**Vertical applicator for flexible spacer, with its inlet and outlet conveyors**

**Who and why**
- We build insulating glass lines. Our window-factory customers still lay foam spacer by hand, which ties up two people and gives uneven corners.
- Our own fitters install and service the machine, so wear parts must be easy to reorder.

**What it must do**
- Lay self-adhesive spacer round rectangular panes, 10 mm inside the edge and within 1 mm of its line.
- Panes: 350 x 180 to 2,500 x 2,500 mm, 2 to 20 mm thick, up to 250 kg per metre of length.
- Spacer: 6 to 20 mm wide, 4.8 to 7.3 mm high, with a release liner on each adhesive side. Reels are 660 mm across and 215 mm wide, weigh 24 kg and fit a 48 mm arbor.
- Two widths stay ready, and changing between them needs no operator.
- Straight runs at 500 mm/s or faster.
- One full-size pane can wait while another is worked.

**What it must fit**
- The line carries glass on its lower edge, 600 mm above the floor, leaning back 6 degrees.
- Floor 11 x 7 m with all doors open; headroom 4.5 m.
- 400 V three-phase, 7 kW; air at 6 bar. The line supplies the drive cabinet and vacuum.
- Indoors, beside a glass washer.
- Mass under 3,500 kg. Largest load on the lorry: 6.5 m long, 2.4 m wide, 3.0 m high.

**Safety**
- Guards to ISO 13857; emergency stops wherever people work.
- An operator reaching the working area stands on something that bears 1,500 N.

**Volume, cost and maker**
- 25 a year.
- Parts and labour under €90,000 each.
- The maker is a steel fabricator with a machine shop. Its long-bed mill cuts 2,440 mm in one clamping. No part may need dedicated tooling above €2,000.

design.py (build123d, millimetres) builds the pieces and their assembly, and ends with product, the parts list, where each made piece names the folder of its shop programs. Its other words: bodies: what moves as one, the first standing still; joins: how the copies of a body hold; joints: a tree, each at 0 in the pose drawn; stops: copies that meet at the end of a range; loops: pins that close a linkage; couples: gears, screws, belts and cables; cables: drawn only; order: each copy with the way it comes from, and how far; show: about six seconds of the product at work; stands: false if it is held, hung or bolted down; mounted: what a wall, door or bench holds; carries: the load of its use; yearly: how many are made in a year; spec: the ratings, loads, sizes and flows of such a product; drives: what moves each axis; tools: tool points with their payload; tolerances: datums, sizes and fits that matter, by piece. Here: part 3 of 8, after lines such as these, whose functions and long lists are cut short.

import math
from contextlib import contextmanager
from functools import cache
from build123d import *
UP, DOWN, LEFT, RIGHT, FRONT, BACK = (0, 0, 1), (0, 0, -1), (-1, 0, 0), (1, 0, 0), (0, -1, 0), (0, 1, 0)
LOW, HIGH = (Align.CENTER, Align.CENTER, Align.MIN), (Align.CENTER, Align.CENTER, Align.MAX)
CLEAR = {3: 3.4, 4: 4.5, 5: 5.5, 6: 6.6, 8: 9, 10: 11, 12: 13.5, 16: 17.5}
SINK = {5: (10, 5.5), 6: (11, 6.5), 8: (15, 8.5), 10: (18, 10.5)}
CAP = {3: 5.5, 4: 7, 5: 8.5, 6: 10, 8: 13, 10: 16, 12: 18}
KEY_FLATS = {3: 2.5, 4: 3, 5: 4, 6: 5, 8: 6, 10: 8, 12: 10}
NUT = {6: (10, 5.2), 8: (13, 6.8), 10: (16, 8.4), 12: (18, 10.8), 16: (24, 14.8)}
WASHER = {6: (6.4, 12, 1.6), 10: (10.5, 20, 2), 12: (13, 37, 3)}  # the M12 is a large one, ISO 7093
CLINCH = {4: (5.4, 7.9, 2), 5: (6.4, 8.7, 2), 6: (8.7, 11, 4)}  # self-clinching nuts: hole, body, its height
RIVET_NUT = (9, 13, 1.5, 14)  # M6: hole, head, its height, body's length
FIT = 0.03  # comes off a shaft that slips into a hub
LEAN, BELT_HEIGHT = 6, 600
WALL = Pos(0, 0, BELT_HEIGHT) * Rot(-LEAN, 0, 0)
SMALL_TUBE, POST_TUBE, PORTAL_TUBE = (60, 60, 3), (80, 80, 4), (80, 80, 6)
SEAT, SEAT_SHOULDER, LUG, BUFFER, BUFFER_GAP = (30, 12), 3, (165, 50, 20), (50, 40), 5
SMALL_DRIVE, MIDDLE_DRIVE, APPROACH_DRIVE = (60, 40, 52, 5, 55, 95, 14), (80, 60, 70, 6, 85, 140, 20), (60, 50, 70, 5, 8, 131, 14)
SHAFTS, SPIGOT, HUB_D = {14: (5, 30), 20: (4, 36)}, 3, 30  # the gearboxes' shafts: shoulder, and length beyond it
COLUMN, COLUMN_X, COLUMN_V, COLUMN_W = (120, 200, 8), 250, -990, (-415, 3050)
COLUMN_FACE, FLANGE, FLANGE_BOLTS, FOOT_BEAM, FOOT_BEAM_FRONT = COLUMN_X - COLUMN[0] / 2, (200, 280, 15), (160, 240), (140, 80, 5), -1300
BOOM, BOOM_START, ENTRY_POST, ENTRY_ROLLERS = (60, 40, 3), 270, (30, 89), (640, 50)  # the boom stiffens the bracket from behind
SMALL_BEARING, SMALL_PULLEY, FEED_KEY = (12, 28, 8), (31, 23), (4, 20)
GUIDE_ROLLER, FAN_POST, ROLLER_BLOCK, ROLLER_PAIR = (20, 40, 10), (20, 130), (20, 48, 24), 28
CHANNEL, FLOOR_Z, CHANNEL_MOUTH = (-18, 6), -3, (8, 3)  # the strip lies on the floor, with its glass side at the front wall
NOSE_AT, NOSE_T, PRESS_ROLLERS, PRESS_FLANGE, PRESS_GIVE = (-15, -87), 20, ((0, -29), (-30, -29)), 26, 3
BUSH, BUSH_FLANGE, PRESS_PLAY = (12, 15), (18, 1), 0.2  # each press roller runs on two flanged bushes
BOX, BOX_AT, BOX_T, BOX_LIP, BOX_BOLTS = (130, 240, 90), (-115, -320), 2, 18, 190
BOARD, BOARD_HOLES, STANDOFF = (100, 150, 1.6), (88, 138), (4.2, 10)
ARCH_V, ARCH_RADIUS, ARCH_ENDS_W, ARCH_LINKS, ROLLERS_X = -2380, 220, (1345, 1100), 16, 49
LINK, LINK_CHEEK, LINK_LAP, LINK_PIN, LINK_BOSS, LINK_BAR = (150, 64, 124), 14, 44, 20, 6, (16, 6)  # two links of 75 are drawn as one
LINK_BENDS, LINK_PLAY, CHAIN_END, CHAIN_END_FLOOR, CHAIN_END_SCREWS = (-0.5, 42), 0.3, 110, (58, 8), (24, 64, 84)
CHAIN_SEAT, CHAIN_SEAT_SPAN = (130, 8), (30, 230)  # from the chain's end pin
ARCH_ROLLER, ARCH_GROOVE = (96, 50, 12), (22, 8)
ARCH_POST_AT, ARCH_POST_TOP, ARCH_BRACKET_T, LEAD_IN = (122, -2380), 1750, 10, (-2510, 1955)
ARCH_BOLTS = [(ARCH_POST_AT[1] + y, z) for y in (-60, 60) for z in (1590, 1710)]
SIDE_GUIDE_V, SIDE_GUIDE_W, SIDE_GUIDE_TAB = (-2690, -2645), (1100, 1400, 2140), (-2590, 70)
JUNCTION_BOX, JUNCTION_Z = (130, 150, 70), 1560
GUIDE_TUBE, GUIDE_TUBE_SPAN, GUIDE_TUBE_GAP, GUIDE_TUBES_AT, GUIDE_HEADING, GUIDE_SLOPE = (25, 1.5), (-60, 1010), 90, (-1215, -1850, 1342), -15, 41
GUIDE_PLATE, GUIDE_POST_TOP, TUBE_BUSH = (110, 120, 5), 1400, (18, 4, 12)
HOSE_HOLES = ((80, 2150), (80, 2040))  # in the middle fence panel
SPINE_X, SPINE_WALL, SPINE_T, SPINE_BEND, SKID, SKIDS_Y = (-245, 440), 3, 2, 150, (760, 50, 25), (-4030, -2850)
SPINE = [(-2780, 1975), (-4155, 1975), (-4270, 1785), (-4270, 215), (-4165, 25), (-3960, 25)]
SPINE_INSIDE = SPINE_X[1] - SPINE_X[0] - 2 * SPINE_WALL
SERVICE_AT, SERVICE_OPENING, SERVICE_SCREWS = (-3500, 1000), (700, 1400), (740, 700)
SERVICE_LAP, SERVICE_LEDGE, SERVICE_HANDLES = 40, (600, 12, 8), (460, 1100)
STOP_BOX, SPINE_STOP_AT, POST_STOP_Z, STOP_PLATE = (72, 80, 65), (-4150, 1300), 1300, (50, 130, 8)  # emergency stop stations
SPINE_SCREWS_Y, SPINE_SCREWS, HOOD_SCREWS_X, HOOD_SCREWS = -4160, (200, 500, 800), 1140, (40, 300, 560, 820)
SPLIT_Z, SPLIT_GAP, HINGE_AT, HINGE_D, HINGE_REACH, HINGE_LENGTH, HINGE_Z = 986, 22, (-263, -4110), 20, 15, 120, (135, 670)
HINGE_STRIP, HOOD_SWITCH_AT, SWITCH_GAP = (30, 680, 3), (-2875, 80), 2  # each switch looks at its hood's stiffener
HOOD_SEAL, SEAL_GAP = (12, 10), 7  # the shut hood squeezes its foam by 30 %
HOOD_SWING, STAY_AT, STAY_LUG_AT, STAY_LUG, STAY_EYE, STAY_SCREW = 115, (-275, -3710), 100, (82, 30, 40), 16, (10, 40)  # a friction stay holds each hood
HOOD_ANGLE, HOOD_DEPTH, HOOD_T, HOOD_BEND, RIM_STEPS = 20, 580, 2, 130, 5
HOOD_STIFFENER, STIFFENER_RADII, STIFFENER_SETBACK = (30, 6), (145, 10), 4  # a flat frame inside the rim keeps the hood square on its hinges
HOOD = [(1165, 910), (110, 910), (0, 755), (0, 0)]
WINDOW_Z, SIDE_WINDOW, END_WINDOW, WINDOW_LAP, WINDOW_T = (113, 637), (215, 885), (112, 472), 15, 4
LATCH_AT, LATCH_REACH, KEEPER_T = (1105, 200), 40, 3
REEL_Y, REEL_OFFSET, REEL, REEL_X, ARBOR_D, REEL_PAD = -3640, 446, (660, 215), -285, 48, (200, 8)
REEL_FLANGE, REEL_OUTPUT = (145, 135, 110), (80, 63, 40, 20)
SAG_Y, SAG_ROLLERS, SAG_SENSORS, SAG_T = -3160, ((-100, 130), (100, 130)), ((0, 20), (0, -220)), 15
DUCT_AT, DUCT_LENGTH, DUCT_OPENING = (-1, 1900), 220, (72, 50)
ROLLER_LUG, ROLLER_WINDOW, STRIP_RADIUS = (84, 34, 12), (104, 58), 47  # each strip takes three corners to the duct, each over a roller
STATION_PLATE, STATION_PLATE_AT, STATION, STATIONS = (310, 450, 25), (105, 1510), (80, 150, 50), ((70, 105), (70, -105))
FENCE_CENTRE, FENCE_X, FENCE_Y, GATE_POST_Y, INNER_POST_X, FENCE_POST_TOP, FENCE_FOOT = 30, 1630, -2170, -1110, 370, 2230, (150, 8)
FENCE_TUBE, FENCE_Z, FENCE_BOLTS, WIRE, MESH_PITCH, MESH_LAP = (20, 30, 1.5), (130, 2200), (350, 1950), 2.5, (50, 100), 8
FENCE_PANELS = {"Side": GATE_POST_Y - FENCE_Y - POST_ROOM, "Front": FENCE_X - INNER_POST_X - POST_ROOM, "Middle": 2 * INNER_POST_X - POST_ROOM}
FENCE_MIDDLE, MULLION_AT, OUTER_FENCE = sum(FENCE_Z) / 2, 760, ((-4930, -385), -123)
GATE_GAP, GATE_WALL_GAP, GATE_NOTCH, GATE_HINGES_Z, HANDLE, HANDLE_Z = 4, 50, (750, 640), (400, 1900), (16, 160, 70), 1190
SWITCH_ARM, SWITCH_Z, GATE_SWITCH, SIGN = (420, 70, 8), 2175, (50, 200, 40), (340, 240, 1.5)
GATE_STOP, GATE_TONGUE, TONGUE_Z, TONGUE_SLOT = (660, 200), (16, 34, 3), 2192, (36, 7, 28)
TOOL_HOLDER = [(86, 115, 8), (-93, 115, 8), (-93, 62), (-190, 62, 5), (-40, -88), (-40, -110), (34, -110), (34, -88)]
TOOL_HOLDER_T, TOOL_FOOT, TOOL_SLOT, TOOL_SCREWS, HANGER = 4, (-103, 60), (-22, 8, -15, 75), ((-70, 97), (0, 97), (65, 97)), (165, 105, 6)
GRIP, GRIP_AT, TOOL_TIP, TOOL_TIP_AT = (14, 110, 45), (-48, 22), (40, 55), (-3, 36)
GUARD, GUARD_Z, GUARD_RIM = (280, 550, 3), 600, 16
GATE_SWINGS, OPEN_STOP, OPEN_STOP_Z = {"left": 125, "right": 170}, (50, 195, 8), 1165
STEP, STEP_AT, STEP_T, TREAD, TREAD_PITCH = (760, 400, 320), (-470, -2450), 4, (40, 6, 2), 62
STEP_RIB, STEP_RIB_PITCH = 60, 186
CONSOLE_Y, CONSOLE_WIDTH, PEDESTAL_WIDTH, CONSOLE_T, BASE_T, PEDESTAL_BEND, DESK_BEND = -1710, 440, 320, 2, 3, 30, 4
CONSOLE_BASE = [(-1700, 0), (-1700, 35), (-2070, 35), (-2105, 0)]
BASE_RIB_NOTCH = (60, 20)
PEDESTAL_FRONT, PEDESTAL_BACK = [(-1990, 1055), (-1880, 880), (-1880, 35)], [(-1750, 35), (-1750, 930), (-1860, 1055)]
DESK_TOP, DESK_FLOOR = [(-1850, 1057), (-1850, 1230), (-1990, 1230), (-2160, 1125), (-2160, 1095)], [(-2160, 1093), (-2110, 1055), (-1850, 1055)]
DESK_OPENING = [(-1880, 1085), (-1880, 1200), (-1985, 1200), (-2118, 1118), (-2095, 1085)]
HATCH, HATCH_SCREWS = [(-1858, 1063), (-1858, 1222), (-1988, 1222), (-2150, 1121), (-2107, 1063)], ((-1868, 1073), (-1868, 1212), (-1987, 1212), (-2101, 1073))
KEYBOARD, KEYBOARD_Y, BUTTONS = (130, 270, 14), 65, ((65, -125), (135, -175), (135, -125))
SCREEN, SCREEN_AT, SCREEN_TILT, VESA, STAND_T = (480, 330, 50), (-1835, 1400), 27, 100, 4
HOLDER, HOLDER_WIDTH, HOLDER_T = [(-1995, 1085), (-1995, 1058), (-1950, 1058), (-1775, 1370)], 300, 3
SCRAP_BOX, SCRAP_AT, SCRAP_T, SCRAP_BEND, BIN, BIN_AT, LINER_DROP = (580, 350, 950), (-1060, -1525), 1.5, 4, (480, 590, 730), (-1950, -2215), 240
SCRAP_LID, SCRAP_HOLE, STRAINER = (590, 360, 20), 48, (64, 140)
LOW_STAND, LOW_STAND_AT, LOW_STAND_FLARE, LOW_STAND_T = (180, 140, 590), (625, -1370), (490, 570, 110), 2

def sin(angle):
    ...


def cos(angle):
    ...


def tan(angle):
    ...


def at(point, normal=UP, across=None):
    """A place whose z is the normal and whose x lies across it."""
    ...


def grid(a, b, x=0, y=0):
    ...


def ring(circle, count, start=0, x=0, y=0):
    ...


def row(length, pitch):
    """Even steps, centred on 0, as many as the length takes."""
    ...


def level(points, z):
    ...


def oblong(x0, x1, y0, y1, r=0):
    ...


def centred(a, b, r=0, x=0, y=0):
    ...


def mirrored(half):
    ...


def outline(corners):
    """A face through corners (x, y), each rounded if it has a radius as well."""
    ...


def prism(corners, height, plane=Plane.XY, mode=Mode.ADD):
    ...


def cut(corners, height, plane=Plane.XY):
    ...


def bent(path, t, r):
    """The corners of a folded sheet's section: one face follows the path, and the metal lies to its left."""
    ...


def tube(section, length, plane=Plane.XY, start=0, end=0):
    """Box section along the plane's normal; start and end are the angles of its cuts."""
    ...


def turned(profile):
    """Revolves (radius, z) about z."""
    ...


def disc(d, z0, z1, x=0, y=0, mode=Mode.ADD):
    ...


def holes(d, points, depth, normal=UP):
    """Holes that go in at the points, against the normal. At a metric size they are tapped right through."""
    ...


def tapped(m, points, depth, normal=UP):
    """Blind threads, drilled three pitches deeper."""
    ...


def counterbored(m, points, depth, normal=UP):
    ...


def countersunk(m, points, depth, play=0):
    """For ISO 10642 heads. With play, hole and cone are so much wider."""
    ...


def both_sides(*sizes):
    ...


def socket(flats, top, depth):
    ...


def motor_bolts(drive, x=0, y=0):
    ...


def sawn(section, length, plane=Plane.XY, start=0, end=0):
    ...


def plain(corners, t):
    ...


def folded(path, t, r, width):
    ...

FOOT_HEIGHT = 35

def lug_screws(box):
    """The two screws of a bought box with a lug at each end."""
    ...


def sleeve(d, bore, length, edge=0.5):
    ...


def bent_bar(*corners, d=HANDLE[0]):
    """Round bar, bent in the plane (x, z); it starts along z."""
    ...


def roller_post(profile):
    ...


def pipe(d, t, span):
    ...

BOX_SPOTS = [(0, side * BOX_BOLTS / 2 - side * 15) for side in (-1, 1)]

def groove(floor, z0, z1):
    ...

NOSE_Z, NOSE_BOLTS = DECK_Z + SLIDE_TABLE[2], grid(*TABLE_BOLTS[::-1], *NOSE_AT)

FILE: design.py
def make_nose_bracket():
    with BuildPart() as bracket:
        prism(oblong(NOSE_AT[0] - 26, NOSE_AT[0] + 26, NOSE_AT[1] - 28, PRESS_ROLLERS[0][1] + 7, 4), NOSE_T)
        holes(8, level(PRESS_ROLLERS, NOSE_T), NOSE_T)
        counterbored(5, level(NOSE_BOLTS, NOSE_T), NOSE_T)
    return bracket.part


PRESS_ROLLER_Z = NOSE_T + PRESS_PLAY + BUSH_FLANGE[1]
PRESS_ROLLER_LENGTH = GUIDE_ROLLER[1] - 2 * (PRESS_PLAY + BUSH_FLANGE[1])
PRESS_ROLLER_PROFILE = sleeve(PRESS_FLANGE, BUSH[0], PRESS_ROLLER_LENGTH)
PRESS_GROOVE = (GUIDE_ROLLER[0], *[FLOOR_Z + z - NOSE_Z - PRESS_ROLLER_Z for z in (-0.2, 7.6)])


def make_press_roller():
    """The groove holds the strip at the laying point; the adhesive doesn't stick to PTFE."""
    with BuildPart() as roller:
        turned(PRESS_ROLLER_PROFILE)
        groove(*PRESS_GROOVE)
    return roller.part


TRAILING_ROLLER_PROFILE = sleeve(GUIDE_ROLLER[0], BUSH[0], PRESS_ROLLER_LENGTH)


def make_trailing_roller():
    """It presses the laid strip home, and has no flanges that could catch it at a corner."""
    return revolved(TRAILING_ROLLER_PROFILE)


# ---------------------------------------------------------------- Head: control box

LID_SPOTS = grid(BOX[0] - 50, BOX[1] - BOX_LIP - 2)
GLANDS = [(x, BOX[1] / 2, z) for z in (64, 30) for x in (-30, 30)]
BOX_PATH = mirrored([(BOX_LIP - BOX[1] / 2, BOX[2]), (-BOX[1] / 2, BOX[2]), (-BOX[1] / 2, 0)])
LID_PATH = mirrored([(BOX[0] / 2 + 2 * BOX_T + 0.5, z) for z in (1, BOX[2] + BOX_T)])


def make_control_box():
    width, _, height = BOX
    with BuildPart() as box:
        prism(bent(BOX_PATH, BOX_T, BOX_T), width, Plane.YZ.offset(-width / 2))
        holes(CLEAR[5], level(BOX_SPOTS, BOX_T), BOX_T)
        holes(STANDOFF[0], level(grid(*BOARD_HOLES), BOX_T), BOX_T)
        holes(CLINCH[4][0], level(LID_SPOTS, height), BOX_T)
        holes(20.2, GLANDS, BOX_T, BACK)
    return box.part


def make_control_box_lid():
    with BuildPart() as lid:
        prism(bent(LID_PATH, BOX_T, BOX_T), BOX[1], Plane.XZ.offset(-BOX[1] / 2))
        holes(CLEAR[4], level(LID_SPOTS, BOX[2] + BOX_T), BOX_T)
    return lid.part


def make_head_board():
    """Drives the head's five valves, and passes on its three sensors."""
    with BuildPart() as board:
        prism(centred(*BOARD[:2]), BOARD[2])
        holes(3.2, level(grid(*BOARD_HOLES), BOARD[2]), BOARD[2])
    return board.part


# ---------------------------------------------------------------- Arch

def on_arch(s, bow):
    """The point s along the arch from its fixed end, in the plane (v, w) about its middle; bow is the height of the bow's centre."""
    beyond = s - (bow - ARCH_ENDS_W[0])
    arc = min(max(beyond, 0), math.pi * ARCH_RADIUS)
    return -ARCH_RADIUS * math.cos(arc / ARCH_RADIUS), bow + ARCH_RADIUS * math.sin(arc / ARCH_RADIUS) - abs(beyond - arc)


def arch_pins(lift=0):
    """The pins lie on the arch a pitch apart, and the bow rises until the last one meets the carriage."""
    bow = 2000
    for _ in range(8):
        s, pins = 0, [on_arch(0, bow)]
        for _ in range(ARCH_LINKS):
            for _ in range(8):
                s += LINK[0] - math.dist(on_arch(s, bow), pins[-1])
            pins.append(on_arch(s, bow))
        bow += (ARCH_ENDS_W[1] + lift - pins[-1][1]) / 2
    return pins


def link_headings(lift=0):
    """From the fixed end, which points up, to the moving end, which points down."""
    pins = arch_pins(lift)
    return [90, *[math.degrees(math.atan2(q[1] - p[1], q[0] - p[0])) for p, q in zip(pins, pins[1:])], -90]


def link_bends(lift=0):
    headings = link_headings(lift)
    return [a - b for a, b in zip(headings, headings[1:])]


ARCH_ROLLER_PROFILE = sleeve(ARCH_ROLLER[0], ARCH_ROLLER[2] + 0.2, ARCH_ROLLER[1] - 0.4, 2)
ARCH_GROOVE_Z = [(ARCH_ROLLER[1] - 0.4 + side * ARCH_GROOVE[0]) / 2 for side in (-1, 1)]


def make_arch_roller():
    rim = ARCH_ROLLER[0] / 2
    with BuildPart() as roller:
        turned(ARCH_ROLLER_PROFILE)
        revolve(Plane.XZ * outline(oblong(rim - ARCH_GROOVE[1], rim, *ARCH_GROOVE_Z)), Axis.Z, mode=Mode.SUBTRACT)
    return roller.part


ARCH_BRACKET_X, CHAIN_END_SPOTS = ARCH_POST_AT[0] + COLUMN[0] / 2, grid(*CHAIN_END_SCREWS[:2], CHAIN_END_SCREWS[2])
LEAD_IN_PROFILE = sleeve(ENTRY_POST[0], 0, ARCH_BRACKET_X - ROLLERS_X)


def upright(v, w, r):
    """A corner of the wall's frame, as (y, z)."""
    return (*tuple((WALL * Pos(0, v, w)).position)[1:], r)


def make_arch_bracket():
    """It carries the chain's fixed end, and rises beside the chain as its guide."""
    (outer, inner), (foot, neck, top), (tab, high), t = SIDE_GUIDE_V, SIDE_GUIDE_W, SIDE_GUIDE_TAB, ARCH_BRACKET_T
    front, back, low = ARCH_POST_AT[1] + 90, ARCH_POST_AT[1] - 90, ARCH_BOLTS[0][1] - 30
    guide = [(tab, ARCH_ENDS_W[0] - 30, 20), (inner, neck, 60), (inner, top - high, 10), (tab, top - high, 5), (tab, top, 5), (outer, top, 10), (outer, foot, 60)]
    with BuildPart() as bracket:
        prism([(back, ARCH_POST_TOP, 60), (back, low, 10), (front, low, 10), (front, 2100, 40), *[upright(*corner) for corner in guide]], t)
        holes(CLEAR[8], level(ARCH_BOLTS, t), t)
        holes(CLEAR[10], level([LEAD_IN], t), t)
    return bracket.part


def make_chain_seat():
    """An end of the energy chain is screwed to it."""
    width, t = CHAIN_SEAT
    with BuildPart() as seat:
        prism(oblong(*CHAIN_SEAT_SPAN, -width / 2, width / 2), t)
        holes(6, level(CHAIN_END_SPOTS, t), t)
    return seat.part


def make_lead_in_post():
    return roller_post(LEAD_IN_PROFILE)


def make_arch_post():
    face = COLUMN[0] / 2
    with BuildPart() as post:
        tube(COLUMN, ARCH_POST_TOP - FLANGE[2], Plane.XY.offset(FLANGE[2]))
        holes(8, [(face, y - ARCH_POST_AT[1], z) for y, z in ARCH_BOLTS], COLUMN[2], RIGHT)
        holes(6, [(-face, 0, JUNCTION_Z + z) for _, z in lug_screws(JUNCTION_BOX)], COLUMN[2], LEFT)
    return post.part


def make_guide_tube():
    return pipe(*GUIDE_TUBE, GUIDE_TUBE_SPAN)


def make_guide_plate():
    return plain(centred(*GUIDE_PLATE[:2], 8), GUIDE_PLATE[2])


def make_guide_post():
    return sawn(SMALL_TUBE, GUIDE_POST_TOP - FENCE_FOOT[1])


# ---------------------------------------------------------------- Reel magazine; the spine's plates are drawn in (y, z)

REEL_Z = (SPLIT_Z + REEL_OFFSET, SPLIT_Z - REEL_OFFSET)
SPINE_SIDE = [SPINE[0], *[(*p, SPINE_BEND + SPINE_T) for p in SPINE[1:5]], (SPINE[0][0], SPINE[5][1])]
HOOD_SWITCH_SPOTS = [(HOOD_SWITCH_AT[0], SPLIT_Z + side * HOOD_SWITCH_AT[1]) for side in (-1, 1)]
SERVICE_SPOTS = [(SERVICE_AT[0] + i * SERVICE_SCREWS[0] / 2, SERVICE_AT[1] + j * SERVICE_SCREWS[1]) for i in (-1, 1) for j in (-1, 0, 1)]
SPINE_SCREW_SPOTS = [(SPINE_SCREWS_Y, SPLIT_Z + z) for z in both_sides(*SPINE_SCREWS)]
SPINE_STOP_SPOTS = [(SPINE_STOP_AT[0], SPINE_STOP_AT[1] + z) for _, z in lug_screws(STOP_BOX)]
# The strips rise inside the spine in the plane STRIP_Y, from the level at which they leave the sag rollers.
STRIP_Y, STRIP_LEVEL = SPINE[0][0] - SPINE_T - ENTRY_POST[1] - ARCH_ROLLER[1] / 2, SAG_ROLLERS[0][1] + STRIP_RADIUS
STRIP_X = [ROLLERS_X - ARCH_ROLLER[1] * (k + 0.5) for k in (0, 1)]
WINDOW_ROLLER = (SPINE_X[0] + SPINE_WALL + ROLLER_LUG[1] / 2, STRIP_Y - STRIP_RADIUS)
RISER_ROLLERS = [(x - STRIP_RADIUS, z + STRIP_LEVEL + STRIP_RADIUS) for x, z in zip(STRIP_X, REEL_Z[::-1])]


STAY_Z = HOOD_T + STAY_LUG[2]  # the stay passes clear of the hood's stiffener


def stay_screws(side):
    return [(STAY_AT[1] + y, SPLIT_Z + side * (SPLIT_GAP / 2 + STAY_Z + STAY_EYE / 2)) for y in both_sides(20)]


def make_reel_wall():
    t = SPINE_WALL
    with BuildPart() as wall:
        prism(SPINE_SIDE, t)
        for z in REEL_Z:
            holes(REEL_OUTPUT[0] + 4, [(REEL_Y, z, t)], t)
            cut(centred(*ROLLER_WINDOW, 3, WINDOW_ROLLER[1], z + STRIP_LEVEL), t)
            holes(24, [(SAG_Y + y, z + dz, t) for y, dz in SAG_SENSORS + SAG_ROLLERS], t)
        holes(12, level(HOOD_SWITCH_SPOTS, t), t)
        holes(CLEAR[6], level(stay_screws(-1) + stay_screws(1), t), t)
        holes(CLINCH[5][0], level(SPINE_SCREW_SPOTS, t), t)
    return wall.part


def make_hinge_strip():
    return plain(centred(*HINGE_STRIP[:2], 3), HINGE_STRIP[2])


def make_roller_lug():
    """Its origin is the thread for a shoulder screw."""
    length, width, t = ROLLER_LUG
    with BuildPart() as lug:
        prism(oblong(-width / 2, length - width / 2, -width / 2, width / 2, 1), t)
        holes(10, [(0, 0, t)], t)
    return lug.part


def make_service_wall():
    with BuildPart() as wall:
        prism(SPINE_SIDE, SPINE_WALL)
        cut(centred(*SERVICE_OPENING, 30, *SERVICE_AT), SPINE_WALL)
        holes(CLINCH[5][0], level(SERVICE_SPOTS, SPINE_WALL), SPINE_WALL)
        holes(CLINCH[6][0], level(SPINE_STOP_SPOTS, SPINE_WALL), SPINE_WALL)
        holes(14, level([SPINE_STOP_AT], SPINE_WALL), SPINE_WALL)
    return wall.part


def make_service_door():
    with BuildPart() as door:
        prism(centred(*[size + 2 * SERVICE_LAP for size in SERVICE_OPENING], 20, *SERVICE_AT), SPINE_T)
        holes(CLEAR[5], level(SERVICE_SPOTS, SPINE_T), SPINE_T)
    return door.part


def make_door_ledge():
    """The service door stands on it while its screws are out."""
    return plain(centred(*SERVICE_LEDGE[:2]), SERVICE_LEDGE[2])


def make_spine_shell():
    with BuildPart() as shell:
        prism(bent(SPINE, SPINE_T, SPINE_BEND), SPINE_INSIDE)
        holes(14, [(SPINE[2][0], STATION_PLATE_AT[1], STATION_PLATE_AT[0] - SPINE_X[0] - SPINE_WALL)], SPINE_T, LEFT)
    return shell.part


def make_spine_floor():
    return plain(oblong(0, SPINE_INSIDE, SPINE[5][0], SPINE[0][0]), SPINE_T)

SPINE_GLAND = (300, 150)


def make_spine_back():
    left = SPINE_X[0] + SPINE_WALL
    with BuildPart() as back:
        prism(oblong(left, left + SPINE_INSIDE, SPINE[5][1] + SPINE_T, SPINE[0][1] - SPINE_T), SPINE_T)
        cut(centred(*DUCT_OPENING, 4, *DUCT_AT), SPINE_T)
        holes(CLEAR[10], level(RISER_ROLLERS, SPINE_T), SPINE_T)
        holes(50, level([SPINE_GLAND], SPINE_T), SPINE_T)
    return back.part


def make_spine_skid():
    """An M12 floor anchor behind the spine holds it against the open hoods."""
    length, width, t = SKID
    with BuildPart() as skid:
        prism(oblong(0, length, -width / 2, width / 2), t)
        holes(CLEAR[12], [(length - width / 2, 0, t)], t)
    return skid.part


def make_strip_duct():
    return sawn(POST_TUBE, DUCT_LENGTH)


STATION_PATH = mirrored([(STATION_PLATE[0] / 2, z) for z in (0, STATION_PLATE[2])])
STATION_SCREWS = [(x, y + dy) for x, y in STATIONS for _, dy in lug_screws(STATION)]


def make_station_plate():
    _, height, deep = STATION_PLATE
    with BuildPart() as plate:
        prism(bent(STATION_PATH, SPINE_WALL, SPINE_WALL), height, Plane.XZ.offset(-height / 2))
        holes(CLINCH[6][0], level(STATION_SCREWS, deep), SPINE_WALL)
        holes(14, level(STATIONS, deep), SPINE_WALL)
    return plate.part


def make_reel_pad():
    side, t = REEL_PAD
    with BuildPart() as pad:
        prism(centred(side, side, 15), t)
        holes(REEL_FLANGE[2] + 0.3, [(0, 0, t)], t)
        holes(5, level(ring(REEL_FLANGE[1], 8), t), t)
    return pad.part


def make_sag_plate():
    with BuildPart() as plate:
        low, neck, top = SAG_SENSORS[1][1] - 30, SAG_ROLLERS[0][1] - 35, SAG_ROLLERS[0][1] + 35
        prism([(-30, low, 10), (30, low, 10), (30, neck, 15), (130, neck, 10), (130, top, 10), (-130, top, 10), (-130, neck, 10), (-30, neck, 15)], SAG_T)
        holes(10, level(SAG_ROLLERS, SAG_T), SAG_T)
        holes(12, level(SAG_SENSORS, SAG_T), SAG_T)
    return plate.part


REEL_MOTOR_X, ARBOR_PILOT, ARBOR_BOLTS = SPINE_X[0] + SPINE_WALL + REEL_PAD[1], (REEL_OUTPUT[2] - FIT) / 2, ring(REEL_OUTPUT[1], 6)
ARBOR_FACE = REEL_MOTOR_X - REEL_OUTPUT[3] - REEL_X
ARBOR_END = ARBOR_FACE + REEL[1] - 3
ARBOR_PROFILE = [(0, -4), (ARBOR_PILOT - 1, -4), (ARBOR_PILOT, -3), (ARBOR_PILOT, 0), (45, 0), (45, ARBOR_FACE), (ARBOR_D / 2, ARBOR_FACE),
                 (ARBOR_D / 2, ARBOR_END - 3), (ARBOR_D / 2 - 3, ARBOR_END), (0, ARBOR_END)]


def make_reel_arbor():
    """It is bolted to the gearbox's output flange, whose taper roller bearings take the reel's 45 N m."""
    with BuildPart() as arbor:
        turned(ARBOR_PROFILE)
        countersunk(6, level(ARBOR_BOLTS, ARBOR_FACE), ARBOR_FACE)
        tapped(12, [(0, 0, ARBOR_END)], 28)
    return arbor.part


def make_reel_clamp():
    with BuildPart() as clamp:
        disc(110, 0, 6)
        holes(CLEAR[12], [(0, 0, 6)], 6)
    return clamp.part


# A hood's frame lies at its outer corner beside the other hood: x runs toward the hinges, y along its long face.
def hood_edge(y, gap=SEAL_GAP):
    """How deep the hood is at y, up to a gap from the spine."""
    return HOOD_DEPTH + (SPINE_X[0] - gap - HINGE_AT[0]) / cos(HOOD_ANGLE) - (y + HINGE_REACH) * tan(HOOD_ANGLE)


def make_hood_face():
    with BuildPart() as face:
        prism([(HOOD[0][0], 0), HOOD[0], *[(*p, HOOD_BEND + HOOD_T) for p in HOOD[1:3]], HOOD[3]], HOOD_T)
        cut(oblong(*SIDE_WINDOW, *WINDOW_Z, 5), HOOD_T)
        holes(22.3, level([LATCH_AT], HOOD_T), HOOD_T)
        holes(CLINCH[5][0], [(HOOD_SCREWS_X, z, HOOD_T) for z in HOOD_SCREWS], HOOD_T)
    return face.part


def hood_bends():
    """Even steps through each bend: a point in the middle of the sheet, and the way inward."""
    corners = [Vector(0, *p) for p in HOOD]
    inward = [Vector(RIGHT).cross(b - a).normalized() for a, b in zip(corners, corners[1:])]
    bends = []
    for corner, a, b in zip(corners[1:], inward, inward[1:]):
        centre = corner + (a + b) * (HOOD_BEND + HOOD_T) / (1 + a.dot(b))
        ways = [a.rotate(Axis.X, k * a.get_angle(b) / RIM_STEPS) for k in range(RIM_STEPS + 1)]
        bends.append([(centre - way * (HOOD_BEND + HOOD_T / 2), way) for way in ways])
    return bends


def hood_shell(lower):
    """Roof, rounded corner and end of a hood. Its rim is cut square to the sheet, and lies in one plane."""
    steps = [(Vector(0, HOOD[0][0] + 1, HOOD[0][1]), Vector(DOWN)), *sum(hood_bends(), []), (Vector(0, HOOD_T / 2, -1), Vector(BACK))]
    deep = hood_edge(0) + 1
    waste = [Face(Wire.make_polygon([p + way * side + Vector(x, 0) for x, side in ((hood_edge(p.Y), -4), (deep + 1, -4), (deep + 1, 4), (hood_edge(p.Y), 4))])) for p, way in steps]
    with BuildPart() as shell:
        prism(bent(HOOD, HOOD_T, HOOD_BEND), deep - HOOD_T, Plane.YZ.offset(HOOD_T))
        loft(waste, ruled=True, mode=Mode.SUBTRACT)
        cut(oblong(*END_WINDOW, *WINDOW_Z, 5), -HOOD_T, Plane.XZ)
        if lower:
            mirror(about=Plane.XY, mode=Mode.REPLACE)
    return shell.part


def make_upper_hood_shell():
    return hood_shell(False)


def make_lower_hood_shell():
    return hood_shell(True)


def make_hood_shelf():
    return plain([(HOOD_T, HOOD_T), (hood_edge(HOOD_T), HOOD_T), (hood_edge(HOOD[0][0]), HOOD[0][0]), (HOOD_T, HOOD[0][0])], HOOD_T)


def make_hood_back():
    return plain(oblong(HOOD_T, hood_edge(HOOD[0][0]), HOOD_T, HOOD[0][1] - HOOD_T), HOOD_T)


def make_hood_stiffener():
    """It lies parallel to the spine, and is stitch welded all round."""
    (width, t), (bend, corner) = HOOD_STIFFENER, STIFFENER_RADII
    knee, eave = [(y / cos(HOOD_ANGLE), z, bend) for y, z, _ in bent(HOOD, HOOD_T, HOOD_BEND)[-3:-1]]
    far = (HOOD[0][0] - HOOD_T) / cos(HOOD_ANGLE) - t * tan(HOOD_ANGLE)
    edge = outline([(far, HOOD_T), (far, eave[1]), eave, knee, (knee[0], HOOD_T)])
    opening = offset(offset(edge, -width - corner, kind=Kind.INTERSECTION), corner).face()
    with BuildPart() as stiffener:
        extrude(edge, amount=t, dir=UP)
        extrude(opening, amount=t, dir=UP, mode=Mode.SUBTRACT)
    return stiffener.part


def make_stay_lug():
    """It stands on the hood's shelf, which takes the stay's pull at the stop. Its origin is the hole in which a shoulder screw is sunk."""
    (length, width, high), (d, shoulder) = STAY_LUG, STAY_SCREW
    with BuildPart() as lug:
        prism(oblong(-width / 2, length - width / 2, -width / 2, width / 2), -high)
        holes(d, [(0, 0, 0)], shoulder - STAY_EYE)
        holes(SHOULDER_SCREWS[d][0], [(0, 0, 0)], high)
    return lug.part


def window(span):
    return plain(centred(span[1] - span[0] + 2 * WINDOW_LAP, WINDOW_Z[1] - WINDOW_Z[0] + 2 * WINDOW_LAP, 10), WINDOW_T)


def make_side_window():
    return window(SIDE_WINDOW)


def make_end_window():
    return window(END_WINDOW)


def keeper_path():
    """Drawn in the hood's frame: a hook for the latch's tongue, and a foot on the spine."""
    y = LATCH_AT[0] - 65
    x, hook = hood_edge(y, 0), LATCH_REACH - KEEPER_T - 0.3
    return [(hook, y + 40), (hook, y), (x, y), (x - 40 * sin(HOOD_ANGLE), y + 40 * cos(HOOD_ANGLE))]


def make_latch_keeper():
    return folded(keeper_path(), KEEPER_T, KEEPER_T, 40)


# ---------------------------------------------------------------- Fence; a panel runs along x from its post's face

def make_fence_post():
    half, wall = SMALL_TUBE[0] / 2, SMALL_TUBE[2]
    with BuildPart() as post:
        tube(SMALL_TUBE, FENCE_POST_TOP - FENCE_FOOT[1], Plane.XY.offset(FENCE_FOOT[1]))
        for normal in (LEFT, RIGHT, BACK):
            holes(RIVET_NUT[0], [(normal[0] * half, normal[1] * half, z) for z in FENCE_BOLTS], wall, normal)
    return post.part


def make_gate_stop():
    return sawn(SMALL_TUBE, GATE_STOP[1])


def make_fence_foot():
    side, t = FENCE_FOOT
    with BuildPart() as foot:
        prism(centred(side, side, 10), t)
        holes(CLEAR[12], level(grid(side - 40, side - 40), t), t)
    return foot.part


def make_fence_stile():
    with BuildPart() as stile:
        tube(FENCE_TUBE, FENCE_Z[1] - FENCE_Z[0], Plane.XY.offset(FENCE_Z[0]))
        for d, side in ((CLEAR[6], LEFT), (SINK[6][0], RIGHT)):
            holes(d, [(side[0] * FENCE_TUBE[0] / 2, 0, z) for z in FENCE_BOLTS], FENCE_TUBE[2], side)
    return stile.part


BAR = FENCE_TUBE[0]
FENCE_LEVELS = (FENCE_Z[0] + BAR / 2, FENCE_MIDDLE, FENCE_Z[1] - BAR / 2)


def fence_rail(length, end=0):
    return sawn((FENCE_TUBE[1], BAR, FENCE_TUBE[2]), length, Plane.YZ, end=end)


def make_side_fence_rail():
    return fence_rail(FENCE_PANELS["Side"] - 2 * BAR)


def make_front_fence_rail():
    return fence_rail(FENCE_PANELS["Front"] - 2 * BAR)


def make_middle_fence_rail():
    return fence_rail(FENCE_PANELS["Middle"] - 2 * BAR)


def make_fence_mullion():
    return sawn((2 * BAR, *FENCE_TUBE[1:]), FENCE_LEVELS[1] - FENCE_LEVELS[0] - BAR)


def gate_edge(z, inward=0):
    """The gate's free edge follows the wall's lean."""
    return (z - BELT_HEIGHT) * tan(LEAN) - (GATE_WALL_GAP + inward) / cos(LEAN) - GATE_POST_Y - SMALL_TUBE[0] / 2


GATE_STILE_END, GATE_SHOULDER = GATE_GAP + BAR, GATE_NOTCH[1] + BAR


def make_gate_stile():
    return sawn(FENCE_TUBE, FENCE_Z[1] - FENCE_Z[0])


def make_gate_edge():
    return sawn((FENCE_TUBE[1], BAR, FENCE_TUBE[2]), (FENCE_Z[1] - GATE_SHOULDER) / cos(LEAN), start=LEAN, end=LEAN)


def make_gate_top_rail():
    return fence_rail(gate_edge(FENCE_LEVELS[2], BAR) - GATE_STILE_END, LEAN)


def make_gate_middle_rail():
    return fence_rail(gate_edge(FENCE_LEVELS[1], BAR) - GATE_STILE_END, LEAN)


def make_gate_bottom_rail():
    return fence_rail(GATE_NOTCH[0] - BAR - GATE_STILE_END)


def make_gate_notch_rail():
    return fence_rail(round(gate_edge(GATE_SHOULDER)) + 5 - GATE_NOTCH[0] + BAR)


def make_gate_notch_stile():
    return sawn(FENCE_TUBE, GATE_NOTCH[1] - FENCE_Z[0])


HANDLE_BEND = 24


def make_gate_handle():
    _, span, reach = HANDLE
    return bent_bar((-span / 2, 0), (-span / 2, reach), (span / 2, reach), (span / 2, 0))


SWITCH_X = 240


def make_switch_arm():
    """Carries the gate's interlock; the gate's tongue passes the notch."""
    length, height, t = SWITCH_ARM
    with BuildPart() as arm:
        prism(oblong(-50, length - 50, -height / 2, height / 2, 5), t)
        cut(oblong(SWITCH_X - TONGUE_SLOT[0] / 2, SWITCH_X + TONGUE_SLOT[0] / 2, TONGUE_Z - SWITCH_Z - TONGUE_SLOT[1], height, 3), t)
        holes(6, [(SWITCH_X + x, 0, t) for _, x in lug_screws(GATE_SWITCH)], t)
    return arm.part


def make_stop_plate():
    """Carries an emergency stop station on a post."""
    with BuildPart() as plate:
        prism(centred(*STOP_PLATE[:2], 5), STOP_PLATE[2])
        holes(6, level(lug_screws(STOP_BOX), STOP_PLATE[2]), STOP_PLATE[2])
    return plate.part


# The open stop is drawn about the left gate's hinge, with y along the open gate.
OPEN_STOP_FACE, POST_PROUD = HINGE_REACH - BUFFER[1], SMALL_TUBE[0] - FENCE_TUBE[1] - WIRE - HINGE_REACH
OPEN_BUFFER = (OPEN_STOP_FACE, OPEN_STOP[1] - BUFFER[0] / 2, 0)


def make_open_stop():
    """Its slanted end is welded to the post. It carries the buffer that the open gate's middle rail meets."""
    (width, end, t), swing = OPEN_STOP, GATE_SWINGS["left"]
    front, back = OPEN_STOP_FACE, OPEN_STOP_FACE - t
    with BuildPart() as bar:
        prism([(x, (x * cos(swing) + POST_PROUD) / sin(swing)) for x in (back, front)] + [(front, end), (back, end)], width, Plane.XY.offset(-width / 2))
        holes(10, [OPEN_BUFFER], t, RIGHT)
    return bar.part


def make_sign_plate():
    return plain(centred(*SIGN[:2], 8), SIGN[2])


def make_warning_plate():
    return plain([(*p, 10) for p in ring(260, 3, 90)], SIGN[2])


TOOL_HOLDER_PATH = [TOOL_FOOT, (TOOL_FOOT[0], 0), (TOOL_HOLDER[0][1], 0)]
GRIP_SPOTS, TIP_SPOT = [(GRIP_AT[0], GRIP_AT[1] + y) for y in both_sides(GRIP[1] / 2)], (TOOL_TIP_AT[0], TOOL_FOOT[0], TOOL_TIP_AT[1])


def make_tool_holder():
    """The red setting tool: it is held by its grip, and the soft tip under its foot presses a strip's end home."""
    t = TOOL_HOLDER_T
    with BuildPart() as holder:
        prism(bent(TOOL_HOLDER_PATH, t, t), 400, Plane.YZ.offset(-200))
        prism(TOOL_HOLDER, TOOL_FOOT[1], mode=Mode.INTERSECT)
        cut(oblong(*TOOL_SLOT, 8), t)
        holes(CLEAR[6], level([*TOOL_SCREWS, *GRIP_SPOTS], t), t)
        holes(CLEAR[8], [TIP_SPOT], t, FRONT)
    return holder.part


def make_tool_hanger():
    """It stands on the fence's middle rail; the grip's upper screw passes it."""
    width, high, t = HANGER
    with BuildPart() as hanger:
        prism(oblong(-width / 2, width / 2, BAR / 2, BAR / 2 + high), t)
        holes(6, level(TOOL_SCREWS, t), t)
        holes(14, level(GRIP_SPOTS[1:], t), t)
    return hanger.part


def make_fence_pane():
    """The chain passes close behind the middle panel, which is therefore glazed; the scrap hoses pass through it."""
    with BuildPart() as pane:
        prism(oblong(2, FENCE_PANELS["Middle"] - 2, FENCE_Z[0] + 2, FENCE_Z[1] - 2, 5), WINDOW_T)
        holes(25, level(HOSE_HOLES, WINDOW_T), WINDOW_T)
    return pane.part


def make_guard_frame():
    width, height, t = GUARD
    with BuildPart() as frame:
        prism(oblong(0, width, 0, height, 5), t)
        cut(oblong(SMALL_TUBE[0], width - GUARD_RIM, GUARD_RIM, height - GUARD_RIM, 5), t)
    return frame.part


def make_guard_pane():
    return plain(oblong(SMALL_TUBE[0] - GUARD_RIM, GUARD[0] - 2, 2, GUARD[1] - 2, 5), WINDOW_T)


# ---------------------------------------------------------------- Step, console and scrap box

def tread_spots(length, width):
    return [(x, y, 45 if (i + j) % 2 else -45) for i, x in enumerate(row(length - 50, TREAD_PITCH)) for j, y in enumerate(row(width - 70, TREAD_PITCH))]


def tread_plate(length, width):
    """Tread plate; its lugs are embossed."""
    long, wide, high = TREAD
    with BuildPart() as lug:
        for z, grow in ((0, 2 * high), (high, 0)):
            with BuildSketch(Plane.XY.offset(z)):
                SlotOverall(long + grow, wide + grow)
        loft()
    with BuildPart() as plate:
        Box(length, width, STEP_T, align=LOW)
        for z, mode in ((STEP_T, Mode.ADD), (0, Mode.SUBTRACT)):
            with Locations(*[Pos(x, y, z) * Rot(0, 0, angle) for x, y, angle in tread_spots(length, width)]):
                add(lug.part, mode=mode)
    return plate.part


STEP_PLATES = {"top": STEP[:2], "side": (STEP[0], STEP[2] - STEP_T), "end": (STEP[1] - 2 * STEP_T, STEP[2] - STEP_T)}


def make_step_top():
    return tread_plate(*STEP_PLATES["top"])


def make_step_side():
    return tread_plate(*STEP_PLATES["side"])


def make_step_end():
    return tread_plate(*STEP_PLATES["end"])


def make_step_rib():
    return plain(centred(STEP_PLATES["end"][0], STEP_RIB), STEP_T)


# The console's sheets are drawn in (x, z).
CONSOLE_DUCT, DESK_DUCT, SCREEN_DUCT = -1815, DESK_FLOOR[2][0] - 70, DESK_TOP[1][0] - 25
CONSOLE_ANCHORS = grid(310, CONSOLE_WIDTH - 60, (CONSOLE_BASE[1][0] + CONSOLE_BASE[2][0]) / 2, CONSOLE_WIDTH / 2)
BASE_PATH = [*CONSOLE_BASE[:3], (CONSOLE_BASE[3][0] + BASE_T, BASE_T)]


def make_console_base():
    with BuildPart() as base:
        prism(bent(BASE_PATH, BASE_T, BASE_T), CONSOLE_WIDTH)
        holes(40, [(CONSOLE_DUCT, CONSOLE_BASE[1][1], CONSOLE_WIDTH / 2)], BASE_T, BACK)
        holes(CLEAR[10], [(x, CONSOLE_BASE[1][1], z) for x, z in CONSOLE_ANCHORS], BASE_T, BACK)
    return base.part


def make_base_rib():
    """One stands under each side of the pedestal, and one closes each end of the base; the cables pass its notch."""
    toe, *bends, heel = bent(BASE_PATH, BASE_T, BASE_T)[len(BASE_PATH):]
    left, right = (CONSOLE_DUCT + x for x in both_sides(BASE_RIB_NOTCH[0] / 2))
    return plain([(toe[0], 0), toe, *bends, heel, (right, 0), (right, BASE_RIB_NOTCH[1], 5), (left, BASE_RIB_NOTCH[1], 5), (left, 0)], BASE_T)


def rounded(path, r):
    return [path[0], *[(*p, r) for p in path[1:-1]], path[-1]]


def make_pedestal_side():
    return plain(rounded(PEDESTAL_FRONT, PEDESTAL_BEND) + rounded(PEDESTAL_BACK, PEDESTAL_BEND + CONSOLE_T), CONSOLE_T)


def trimmed(path):
    """The path with its slanted end drawn back, so that the square edge stays under the desk."""
    top, knee = (Vector(p) for p in (path[:2] if path[0][1] > path[-1][1] else path[:0:-1]))
    end = tuple(top + (knee - top).normalized() * CONSOLE_T)[:2]
    return [end, *path[1:]] if path[0][1] > path[-1][1] else [*path[:-1], end]


def make_pedestal_front():
    return folded(trimmed(PEDESTAL_FRONT), CONSOLE_T, PEDESTAL_BEND, PEDESTAL_WIDTH - 2 * CONSOLE_T)


def make_pedestal_back():
    return folded(PEDESTAL_BACK, CONSOLE_T, PEDESTAL_BEND, PEDESTAL_WIDTH - 2 * CONSOLE_T)


DESK_INSIDE = CONSOLE_WIDTH - 2 * CONSOLE_T
DESK_SLOPE = math.degrees(math.atan2(DESK_TOP[2][1] - DESK_TOP[3][1], DESK_TOP[2][0] - DESK_TOP[3][0]))
# The desk's slope, in its top sheet's frame: x runs down the slope, y to the left of it.
SLOPE = Pos(*DESK_TOP[2], DESK_INSIDE / 2) * Rot(0, 0, DESK_SLOPE) * at((0, 0, 0), BACK, LEFT)
KEYBOARD_AT = (100, -KEYBOARD_Y)
KEYBOARD_SCREWS = grid(KEYBOARD[0] - 14, KEYBOARD[1] - 14, *KEYBOARD_AT)
BUTTON_SPOTS = [(x, -y) for x, y in BUTTONS]


def make_desk_top():
    with BuildPart() as top:
        prism(bent(DESK_TOP, CONSOLE_T, DESK_BEND), DESK_INSIDE)
        for d, spots in ((22.3, BUTTON_SPOTS), (CLINCH[4][0], KEYBOARD_SCREWS), (14, [KEYBOARD_AT])):
            with Locations(*[SLOPE * Pos(*p, 0) for p in spots]):
                Cylinder(d / 2, CONSOLE_T, align=HIGH, mode=Mode.SUBTRACT)
        holes(20, [(SCREEN_DUCT, DESK_TOP[1][1], DESK_INSIDE / 2)], CONSOLE_T, BACK)
    return top.part


def make_desk_floor():
    with BuildPart() as floor:
        prism(bent(DESK_FLOOR, CONSOLE_T, DESK_BEND), DESK_INSIDE)
        holes(40, [(DESK_DUCT, DESK_FLOOR[2][1], DESK_INSIDE / 2)], CONSOLE_T, FRONT)
    return floor.part


def make_desk_side():
    return plain([DESK_FLOOR[2], *[(*p, DESK_BEND + CONSOLE_T) for p in (*DESK_TOP[1:4], DESK_FLOOR[0], DESK_FLOOR[1])]], CONSOLE_T)


def make_desk_service_side():
    with BuildPart() as side:
        add(make_desk_side())
        cut([(*p, 8) for p in DESK_OPENING], CONSOLE_T)
        holes(CLINCH[4][0], level(HATCH_SCREWS, CONSOLE_T), CONSOLE_T)
    return side.part


def make_desk_hatch():
    with BuildPart() as hatch:
        prism([(*p, 6) for p in HATCH], CONSOLE_T)
        holes(CLEAR[4], level(HATCH_SCREWS, CONSOLE_T), CONSOLE_T)
    return hatch.part


# The screen's back, in the stand's frame: z points at the operator.
STAND_WIDTH = 160
SCREEN_BACK = Pos(*SCREEN_AT, STAND_WIDTH / 2) * Rot(0, 0, -SCREEN_TILT) * at((0, 0, 0), LEFT, UP)


def stand_path():
    desk, (x, z) = DESK_TOP[1][1], SCREEN_AT
    heel = x - (z - desk) * tan(SCREEN_TILT)
    return [(x + 80 * sin(SCREEN_TILT), z + 80 * cos(SCREEN_TILT)), (heel, desk), (heel + 32, desk)]


def make_screen_stand():
    """Takes a VESA 100 screen."""
    with BuildPart() as stand:
        prism(bent(stand_path(), STAND_T, STAND_T), STAND_WIDTH)
        with Locations(*[SCREEN_BACK * Pos(*p, 0) for p in grid(VESA, VESA)]):
            Cylinder(CLEAR[4] / 2, STAND_T, align=HIGH, mode=Mode.SUBTRACT)
    return stand.part


def make_paper_holder():
    return folded(HOLDER, HOLDER_T, DESK_BEND, HOLDER_WIDTH)


SCRAP_PATH = mirrored([(-SCRAP_BOX[0] / 2, side * SCRAP_BOX[1] / 2) for side in (1, -1)])


def make_scrap_box():
    return folded(SCRAP_PATH, SCRAP_T, SCRAP_BEND, SCRAP_BOX[2])


def make_scrap_box_back():
    return plain(oblong(-SCRAP_BOX[0] / 2 + SCRAP_T, SCRAP_BOX[0] / 2 - SCRAP_T, 0, SCRAP_BOX[2]), SCRAP_T)


def make_scrap_box_floor():
    wide, deep = (size / 2 - SCRAP_T for size in SCRAP_BOX[:2])
    return plain([(-wide, -deep, SCRAP_BEND), (wide, -deep, SCRAP_BEND), (wide, deep), (-wide, deep)], SCRAP_T)


SCRAP_OUTLET, SCRAP_INLETS = (-200, -60), ((-120, -130), (-70, -130))
SCRAP_LID_PATH = mirrored([(SCRAP_LID[1] / 2, z) for z in (-SCRAP_LID[2], SCRAP_T)])


def make_scrap_box_lid():
    with BuildPart() as lid:
        prism(bent(SCRAP_LID_PATH, SCRAP_T, SCRAP_T), SCRAP_LID[0], Plane.YZ.offset(-SCRAP_LID[0] / 2))
        holes(SCRAP_HOLE + 0.3, level([SCRAP_OUTLET], SCRAP_T), SCRAP_T)
        holes(25, level(SCRAP_INLETS, SCRAP_T), SCRAP_T)
    return lid.part


def make_scrap_lid_end():
    return plain(oblong(2 * SCRAP_T - SCRAP_LID[1] / 2, SCRAP_LID[1] / 2 - 2 * SCRAP_T, -SCRAP_LID[2], 0), SCRAP_T)


LOW_STAND_PATH = [(LOW_STAND[0] / 2 + out, z) for out, z in ((0, 0), (0, LOW_STAND_FLARE[0]), (LOW_STAND_FLARE[2], LOW_STAND_FLARE[1]), (LOW_STAND_FLARE[2], LOW_STAND[2] - LOW_STAND_T))]


def make_stand_end():
    return folded(LOW_STAND_PATH, LOW_STAND_T, LOW_STAND_T, LOW_STAND[1] - 2 * LOW_STAND_T)


def make_stand_side():
    half = bent(LOW_STAND_PATH, LOW_STAND_T, LOW_STAND_T)[:len(LOW_STAND_PATH)]
    return plain(half + [(-x, z, r) for x, z, r in half[::-1]], LOW_STAND_T)


def make_stand_top():
    return plain(centred(2 * LOW_STAND_PATH[-1][0], LOW_STAND[1], 2), LOW_STAND_T)


# ---------------------------------------------------------------- Bought: fasteners

def revolved(profile):
    with BuildPart() as body:
        turned(profile)
    return body.part


def shank(m, length):
    return [(0, -length), (0.4 * m, -length), (m / 2, -length + 0.1 * m)]


def make_cap_screw(m, length):
    with BuildPart() as screw:
        turned(shank(m, length) + [(m / 2, 0), (CAP[m] / 2, 0), (CAP[m] / 2, 0.9 * m), (0.45 * CAP[m], m), (0, m)])
        socket(KEY_FLATS[m], m, 0.55 * m)
    return screw.part


def make_hex_screw(m, length):
    with BuildPart() as screw:
        turned(shank(m, length) + [(m / 2, 0), (0, 0)])
        hexagon(NUT[m][0], 0, 0.64 * m)
    return screw.part


def make_button_screw(m, length):
    rim, high = {4: 3.8, 5: 4.75, 6: 5.25}[m], 0.55 * m
    with BuildPart() as screw:
        turned(shank(m, length) + [(m / 2, 0), (rim, 0), (rim, 0.15 * high), (0.9 * rim, 0.4 * high), (0.4 * rim, high), (0, high)])
        socket(0.6 * m, high, 0.3 * m)
    return screw.part


def make_countersunk_screw(m, length):
    with BuildPart() as screw:
        turned(shank(m, length) + [(m / 2, -0.62 * m), (1.12 * m, 0), (0, 0)])
        socket(0.6 * m, 0, 0.35 * m)
    return screw.part


def make_set_screw(m, length):
    with BuildPart() as screw:
        turned(shank(m, length) + [(m / 2, 0), (0, 0)])
        socket(m / 2, 0, 0.35 * length)
    return screw.part


SHOULDER_SCREWS = {10: (8, 13, 16, 7), 12: (10, 16, 18, 8)}  # ISO 7379: thread, its length, head across and high


def make_shoulder_screw(d, length):
    m, thread, head, high = SHOULDER_SCREWS[d]
    with BuildPart() as screw:
        turned(shank(m, thread) + [(m / 2, 0), (d / 2, 0), (d / 2, length), (head / 2, length), (head / 2, length + high), (0, length + high)])
        socket(d / 2, length + high, 0.6 * high)
    return screw.part


def hexagon(flats, z0, z1):
    prism(ring(flats / cos(30), 6), z1 - z0, Plane.XY.offset(z0))


def make_nut(m, flats, height):
    with BuildPart() as nut:
        hexagon(flats, 0, height)
        holes(m, [(0, 0, height)], height)
    return nut.part


def make_ring(bore, d, t):
    """A washer, a seal or a standoff."""
    return revolved(oblong(bore / 2, d / 2, 0, t))


def make_roller_bush():
    """Its origin lies under its flange. It is made oversize, to grip in a reamed hole."""
    (d, length), (flange, t), bore = BUSH, BUSH_FLANGE, GUIDE_ROLLER[2] / 2 + FIT
    return revolved([(bore, t - length), ((d + FIT) / 2, t - length), ((d + FIT) / 2, 0), (flange / 2, 0), (flange / 2, t), (bore, t)])


def make_clinch_nut(m):
    hole, d, high = CLINCH[m]
    return revolved([(m / 2, -0.9), (hole / 2, -0.9), (hole / 2, 0), (d / 2, 0), (d / 2, high), (m / 2, high)])


RIVET_THREAD = 6.5


def make_rivet_nut():
    """The collar that forms behind the wall is left off."""
    hole, head, high, length = RIVET_NUT
    neck = RIVET_THREAD - length
    return revolved([(3, -length), (hole / 2, -length), (hole / 2, 0), (head / 2, 0), (head / 2, high), (3.6, high), (3.6, neck), (3, neck)])


EARTH_STUD, RING_T, RING_BARREL = 12, 1, (26, 2.8)


def make_earth_stud():
    return revolved([(0, 0), (3.75, 0), (3.75, 1), (3, 1), (3, EARTH_STUD), (0, EARTH_STUD)])


def make_ring_terminal():
    with BuildPart() as terminal:
        disc(12, 0, RING_T)
        prism(oblong(0, 15, -2.5, 2.5), RING_T)
        with Locations(at((RING_BARREL[0], 0, RING_BARREL[1]), RIGHT)):
            Cylinder(3.3, 13, align=HIGH)
        holes(WASHER[6][0], [(0, 0, RING_T)], RING_T)
    return terminal.part


def make_dowel(d, length):
    return revolved(sleeve(d, 0, length, 0.1 * d))


def make_feed_key():
    width, length = FEED_KEY
    with BuildPart() as key:
        with BuildSketch():
            SlotOverall(length, width)
        extrude(amount=width)
    return key.part


def make_levelling_foot():
    with BuildPart() as foot:
        turned([(0, -FOOT_HEIGHT), (40, -FOOT_HEIGHT), (40, -30), (14, -14), (8, -9), (8, 100), (0, 100)])
        hexagon(24, -9, 0)
    return foot.part


def make_buffer():
    d, high = BUFFER
    return revolved(shank(10, 25) + [(5, 0), (d / 2, 0), (d / 2, high, 3), (0, high)])


def make_tube_plug():
    """For 60 x 60 tube; its gripping ribs are left off."""
    (side, _, wall), head, deep = SMALL_TUBE, 5, 17
    with BuildPart() as plug:
        prism(centred(side, side, 2 * wall), head)
        prism(centred(side - 2 * wall, side - 2 * wall, wall), -deep)
        cut(centred(side - 3 * wall, side - 3 * wall, wall), -deep)
    return plug.part


def make_tube_bush():
    """Keeps a hose off the guide tube's sawn edge; its gripping ribs are left off."""
    (d, wall), (bore, head, deep) = GUIDE_TUBE, TUBE_BUSH
    return revolved([(bore / 2, -deep), (d / 2 - wall, -deep), (d / 2 - wall, 0), (d / 2, 0), (d / 2, head, 1), (bore / 2, head, 2)])


def make_star_knob():
    with BuildPart() as knob:
        turned(shank(12, 30) + [(6, 0), (10, 0), (12, 21), (31.5, 26), (31.5, 42, 6), (0, 42)])
        holes(18, level(ring(66, 7), 42), 21)
    return knob.part


def make_grip():
    d, span, reach = GRIP
    with BuildPart() as grip:
        add(bent_bar((-span / 2, 0), (-span / 2, reach), (span / 2, reach), (span / 2, 0), d=d))
        holes(6, [(x, 0, 0) for x in both_sides(span / 2)], 15, DOWN)
    return grip.part


def make_tool_tip():
    d, length = TOOL_TIP
    return revolved([(0, -14), (4, -14), (4, 0), (d / 2, 0), (d / 2, length / 2, 30), (d / 4, length, 6), (0, length)])


# ---------------------------------------------------------------- Bought: the energy chain; a link has its eyes at the origin, and bends toward -y

LINK_SHOULDERS = [(LINK[1] / 2 * tan(abs(bend) / 2), side * LINK[1] / 2) for bend, side in zip(LINK_BENDS, (1, -1))]
LINK_SIDES, LAP_T = (0, LINK[2] - LINK_CHEEK), LINK_CHEEK / 2


def shoulders(x, way):
    """They meet the next link's when the chain is straight, and when it is bent to its radius."""
    (outer, top), (inner, bottom) = LINK_SHOULDERS
    return [(x + way * outer, top), (x, 0), (x + way * inner, bottom)][::way]


def cheeks(corners, eyes=None, pins=None):
    """Two cheeks with half laps; eyes and pins: where each lies, and how wide its lap is cleared."""
    for z in LINK_SIDES:
        prism(corners, LINK_CHEEK, Plane.XY.offset(z))
        for x, _ in filter(None, (eyes, pins)):
            disc(LINK_LAP, z, z + LINK_CHEEK, x)
    if eyes:
        disc(eyes[1], LAP_T - LINK_PLAY, LINK[2] - LAP_T + LINK_PLAY, eyes[0], mode=Mode.SUBTRACT)
        holes(LINK_PIN + LINK_PLAY, [(eyes[0], 0, LINK[2])], LINK[2])
    for z in (0, LINK[2] - LAP_T) if pins else ():
        disc(pins[1], z, z + LAP_T, pins[0], mode=Mode.SUBTRACT)
        disc(LINK_PIN, z, z + LAP_T, pins[0])


def crossbars(*spots):
    for x in spots:
        for y in both_sides((LINK[1] - LINK_BAR[1]) / 2):
            prism(centred(*LINK_BAR, 0, x, y), LINK[2] - 2 * LINK_CHEEK, Plane.XY.offset(LINK_CHEEK))


def end_floor(way):
    start, t = CHAIN_END_FLOOR
    prism(oblong(*sorted((way * start, way * CHAIN_END)), LINK[1] / 2 - t, LINK[1] / 2), LINK[2])
    holes(CLEAR[6], [(way * x, LINK[1] / 2, LINK[2] / 2 + z) for x, z in CHAIN_END_SPOTS], t, BACK)


def make_chain_link():
    """Its left pin stands out, with a threaded insert for a roller."""
    pitch, room = LINK[0], LINK_LAP + 2 * LINK_PLAY
    with BuildPart() as link:
        cheeks(shoulders(0, 1) + shoulders(pitch, -1), (0, room), (pitch, room))
        crossbars(pitch / 4, 3 * pitch / 4)
        disc(LINK_PIN, -LINK_BOSS, 0, pitch)
        holes(10, [(pitch, 0, LINK_CHEEK)], LINK_CHEEK + LINK_BOSS)
    return link.part


def make_chain_fixed_end():
    with BuildPart() as end:
        cheeks([(-CHAIN_END, y) for y in both_sides(-LINK[1] / 2)] + shoulders(0, -1), pins=(0, LINK_LAP + 2 * LINK_PLAY))
        end_floor(-1)
    return end.part


def make_chain_moving_end():
    """Its shoulders lock the last link, so that the leaning chain can't fold over."""
    with BuildPart() as end:
        cheeks(shoulders(0, 1) + [(CHAIN_END, y) for y in both_sides(LINK[1] / 2)], eyes=(0, LINK_LAP + 2 * LINK_PLAY))
        end_floor(1)
    return end.part


# ---------------------------------------------------------------- Bought: motors, guides and drive parts

SHAFT_STUB, END_SCREWS = 16, {12: (5, 12), 14: (5, 12), 20: (6, 16), 32: (12, 28)}  # the thread in a shaft's end, and its depth


def shaft_stub(d, play=0):
    """The end of a shaft inside its own bearing."""
    return [(0, -SHAFT_STUB - play), (d / 2 + 4 + play, -SHAFT_STUB - play), (d / 2 + 4 + play, -10 + play), (d / 2 + 2.5 + play, -10 + play)]


def shaft_room(d):
    revolve(Plane.XZ * outline(shaft_stub(d, 0.05) + [(d / 2 + 2.55, 3), (0, 3)]), Axis.Z, mode=Mode.SUBTRACT)


def sockets(side, z):
    """Power and encoder sockets on a motor's back."""
    with Locations(*[at((x * side / 4, side / 2 - 2, z), BACK) for x in (-1, 1)]):
        Cylinder(min(side / 6, 12), 22, align=LOW)

def make_gearmotor(drive):
    flange, pilot, _, m, gearbox, motor, d = drive
    with BuildPart() as case:
        prism(centred(flange, flange, 4), -gearbox)
        prism(centred(flange - 2, flange - 2, 10), -motor, Plane.XY.offset(-gearbox))
        disc(pilot - FIT, 0, SPIGOT)
        sockets(flange, 25 - gearbox - motor)
        holes(m, level(motor_bolts(drive), 0), 2 * m + 2)
        shaft_room(d)
    return case.part


def make_servo():
    """Its flange has plain holes."""
    flange, pilot, _, m, thick, motor, d = APPROACH_DRIVE
    with BuildPart() as case:
        prism(centred(flange, flange, 4), -thick)
        disc(flange, -thick - motor, -thick)
        disc(pilot - FIT, 0, SPIGOT)
        sockets(flange - 4, 25 - thick - motor)
        holes(CLEAR[m], level(motor_bolts(APPROACH_DRIVE), 0), thick)
        shaft_room(d)
    return case.part
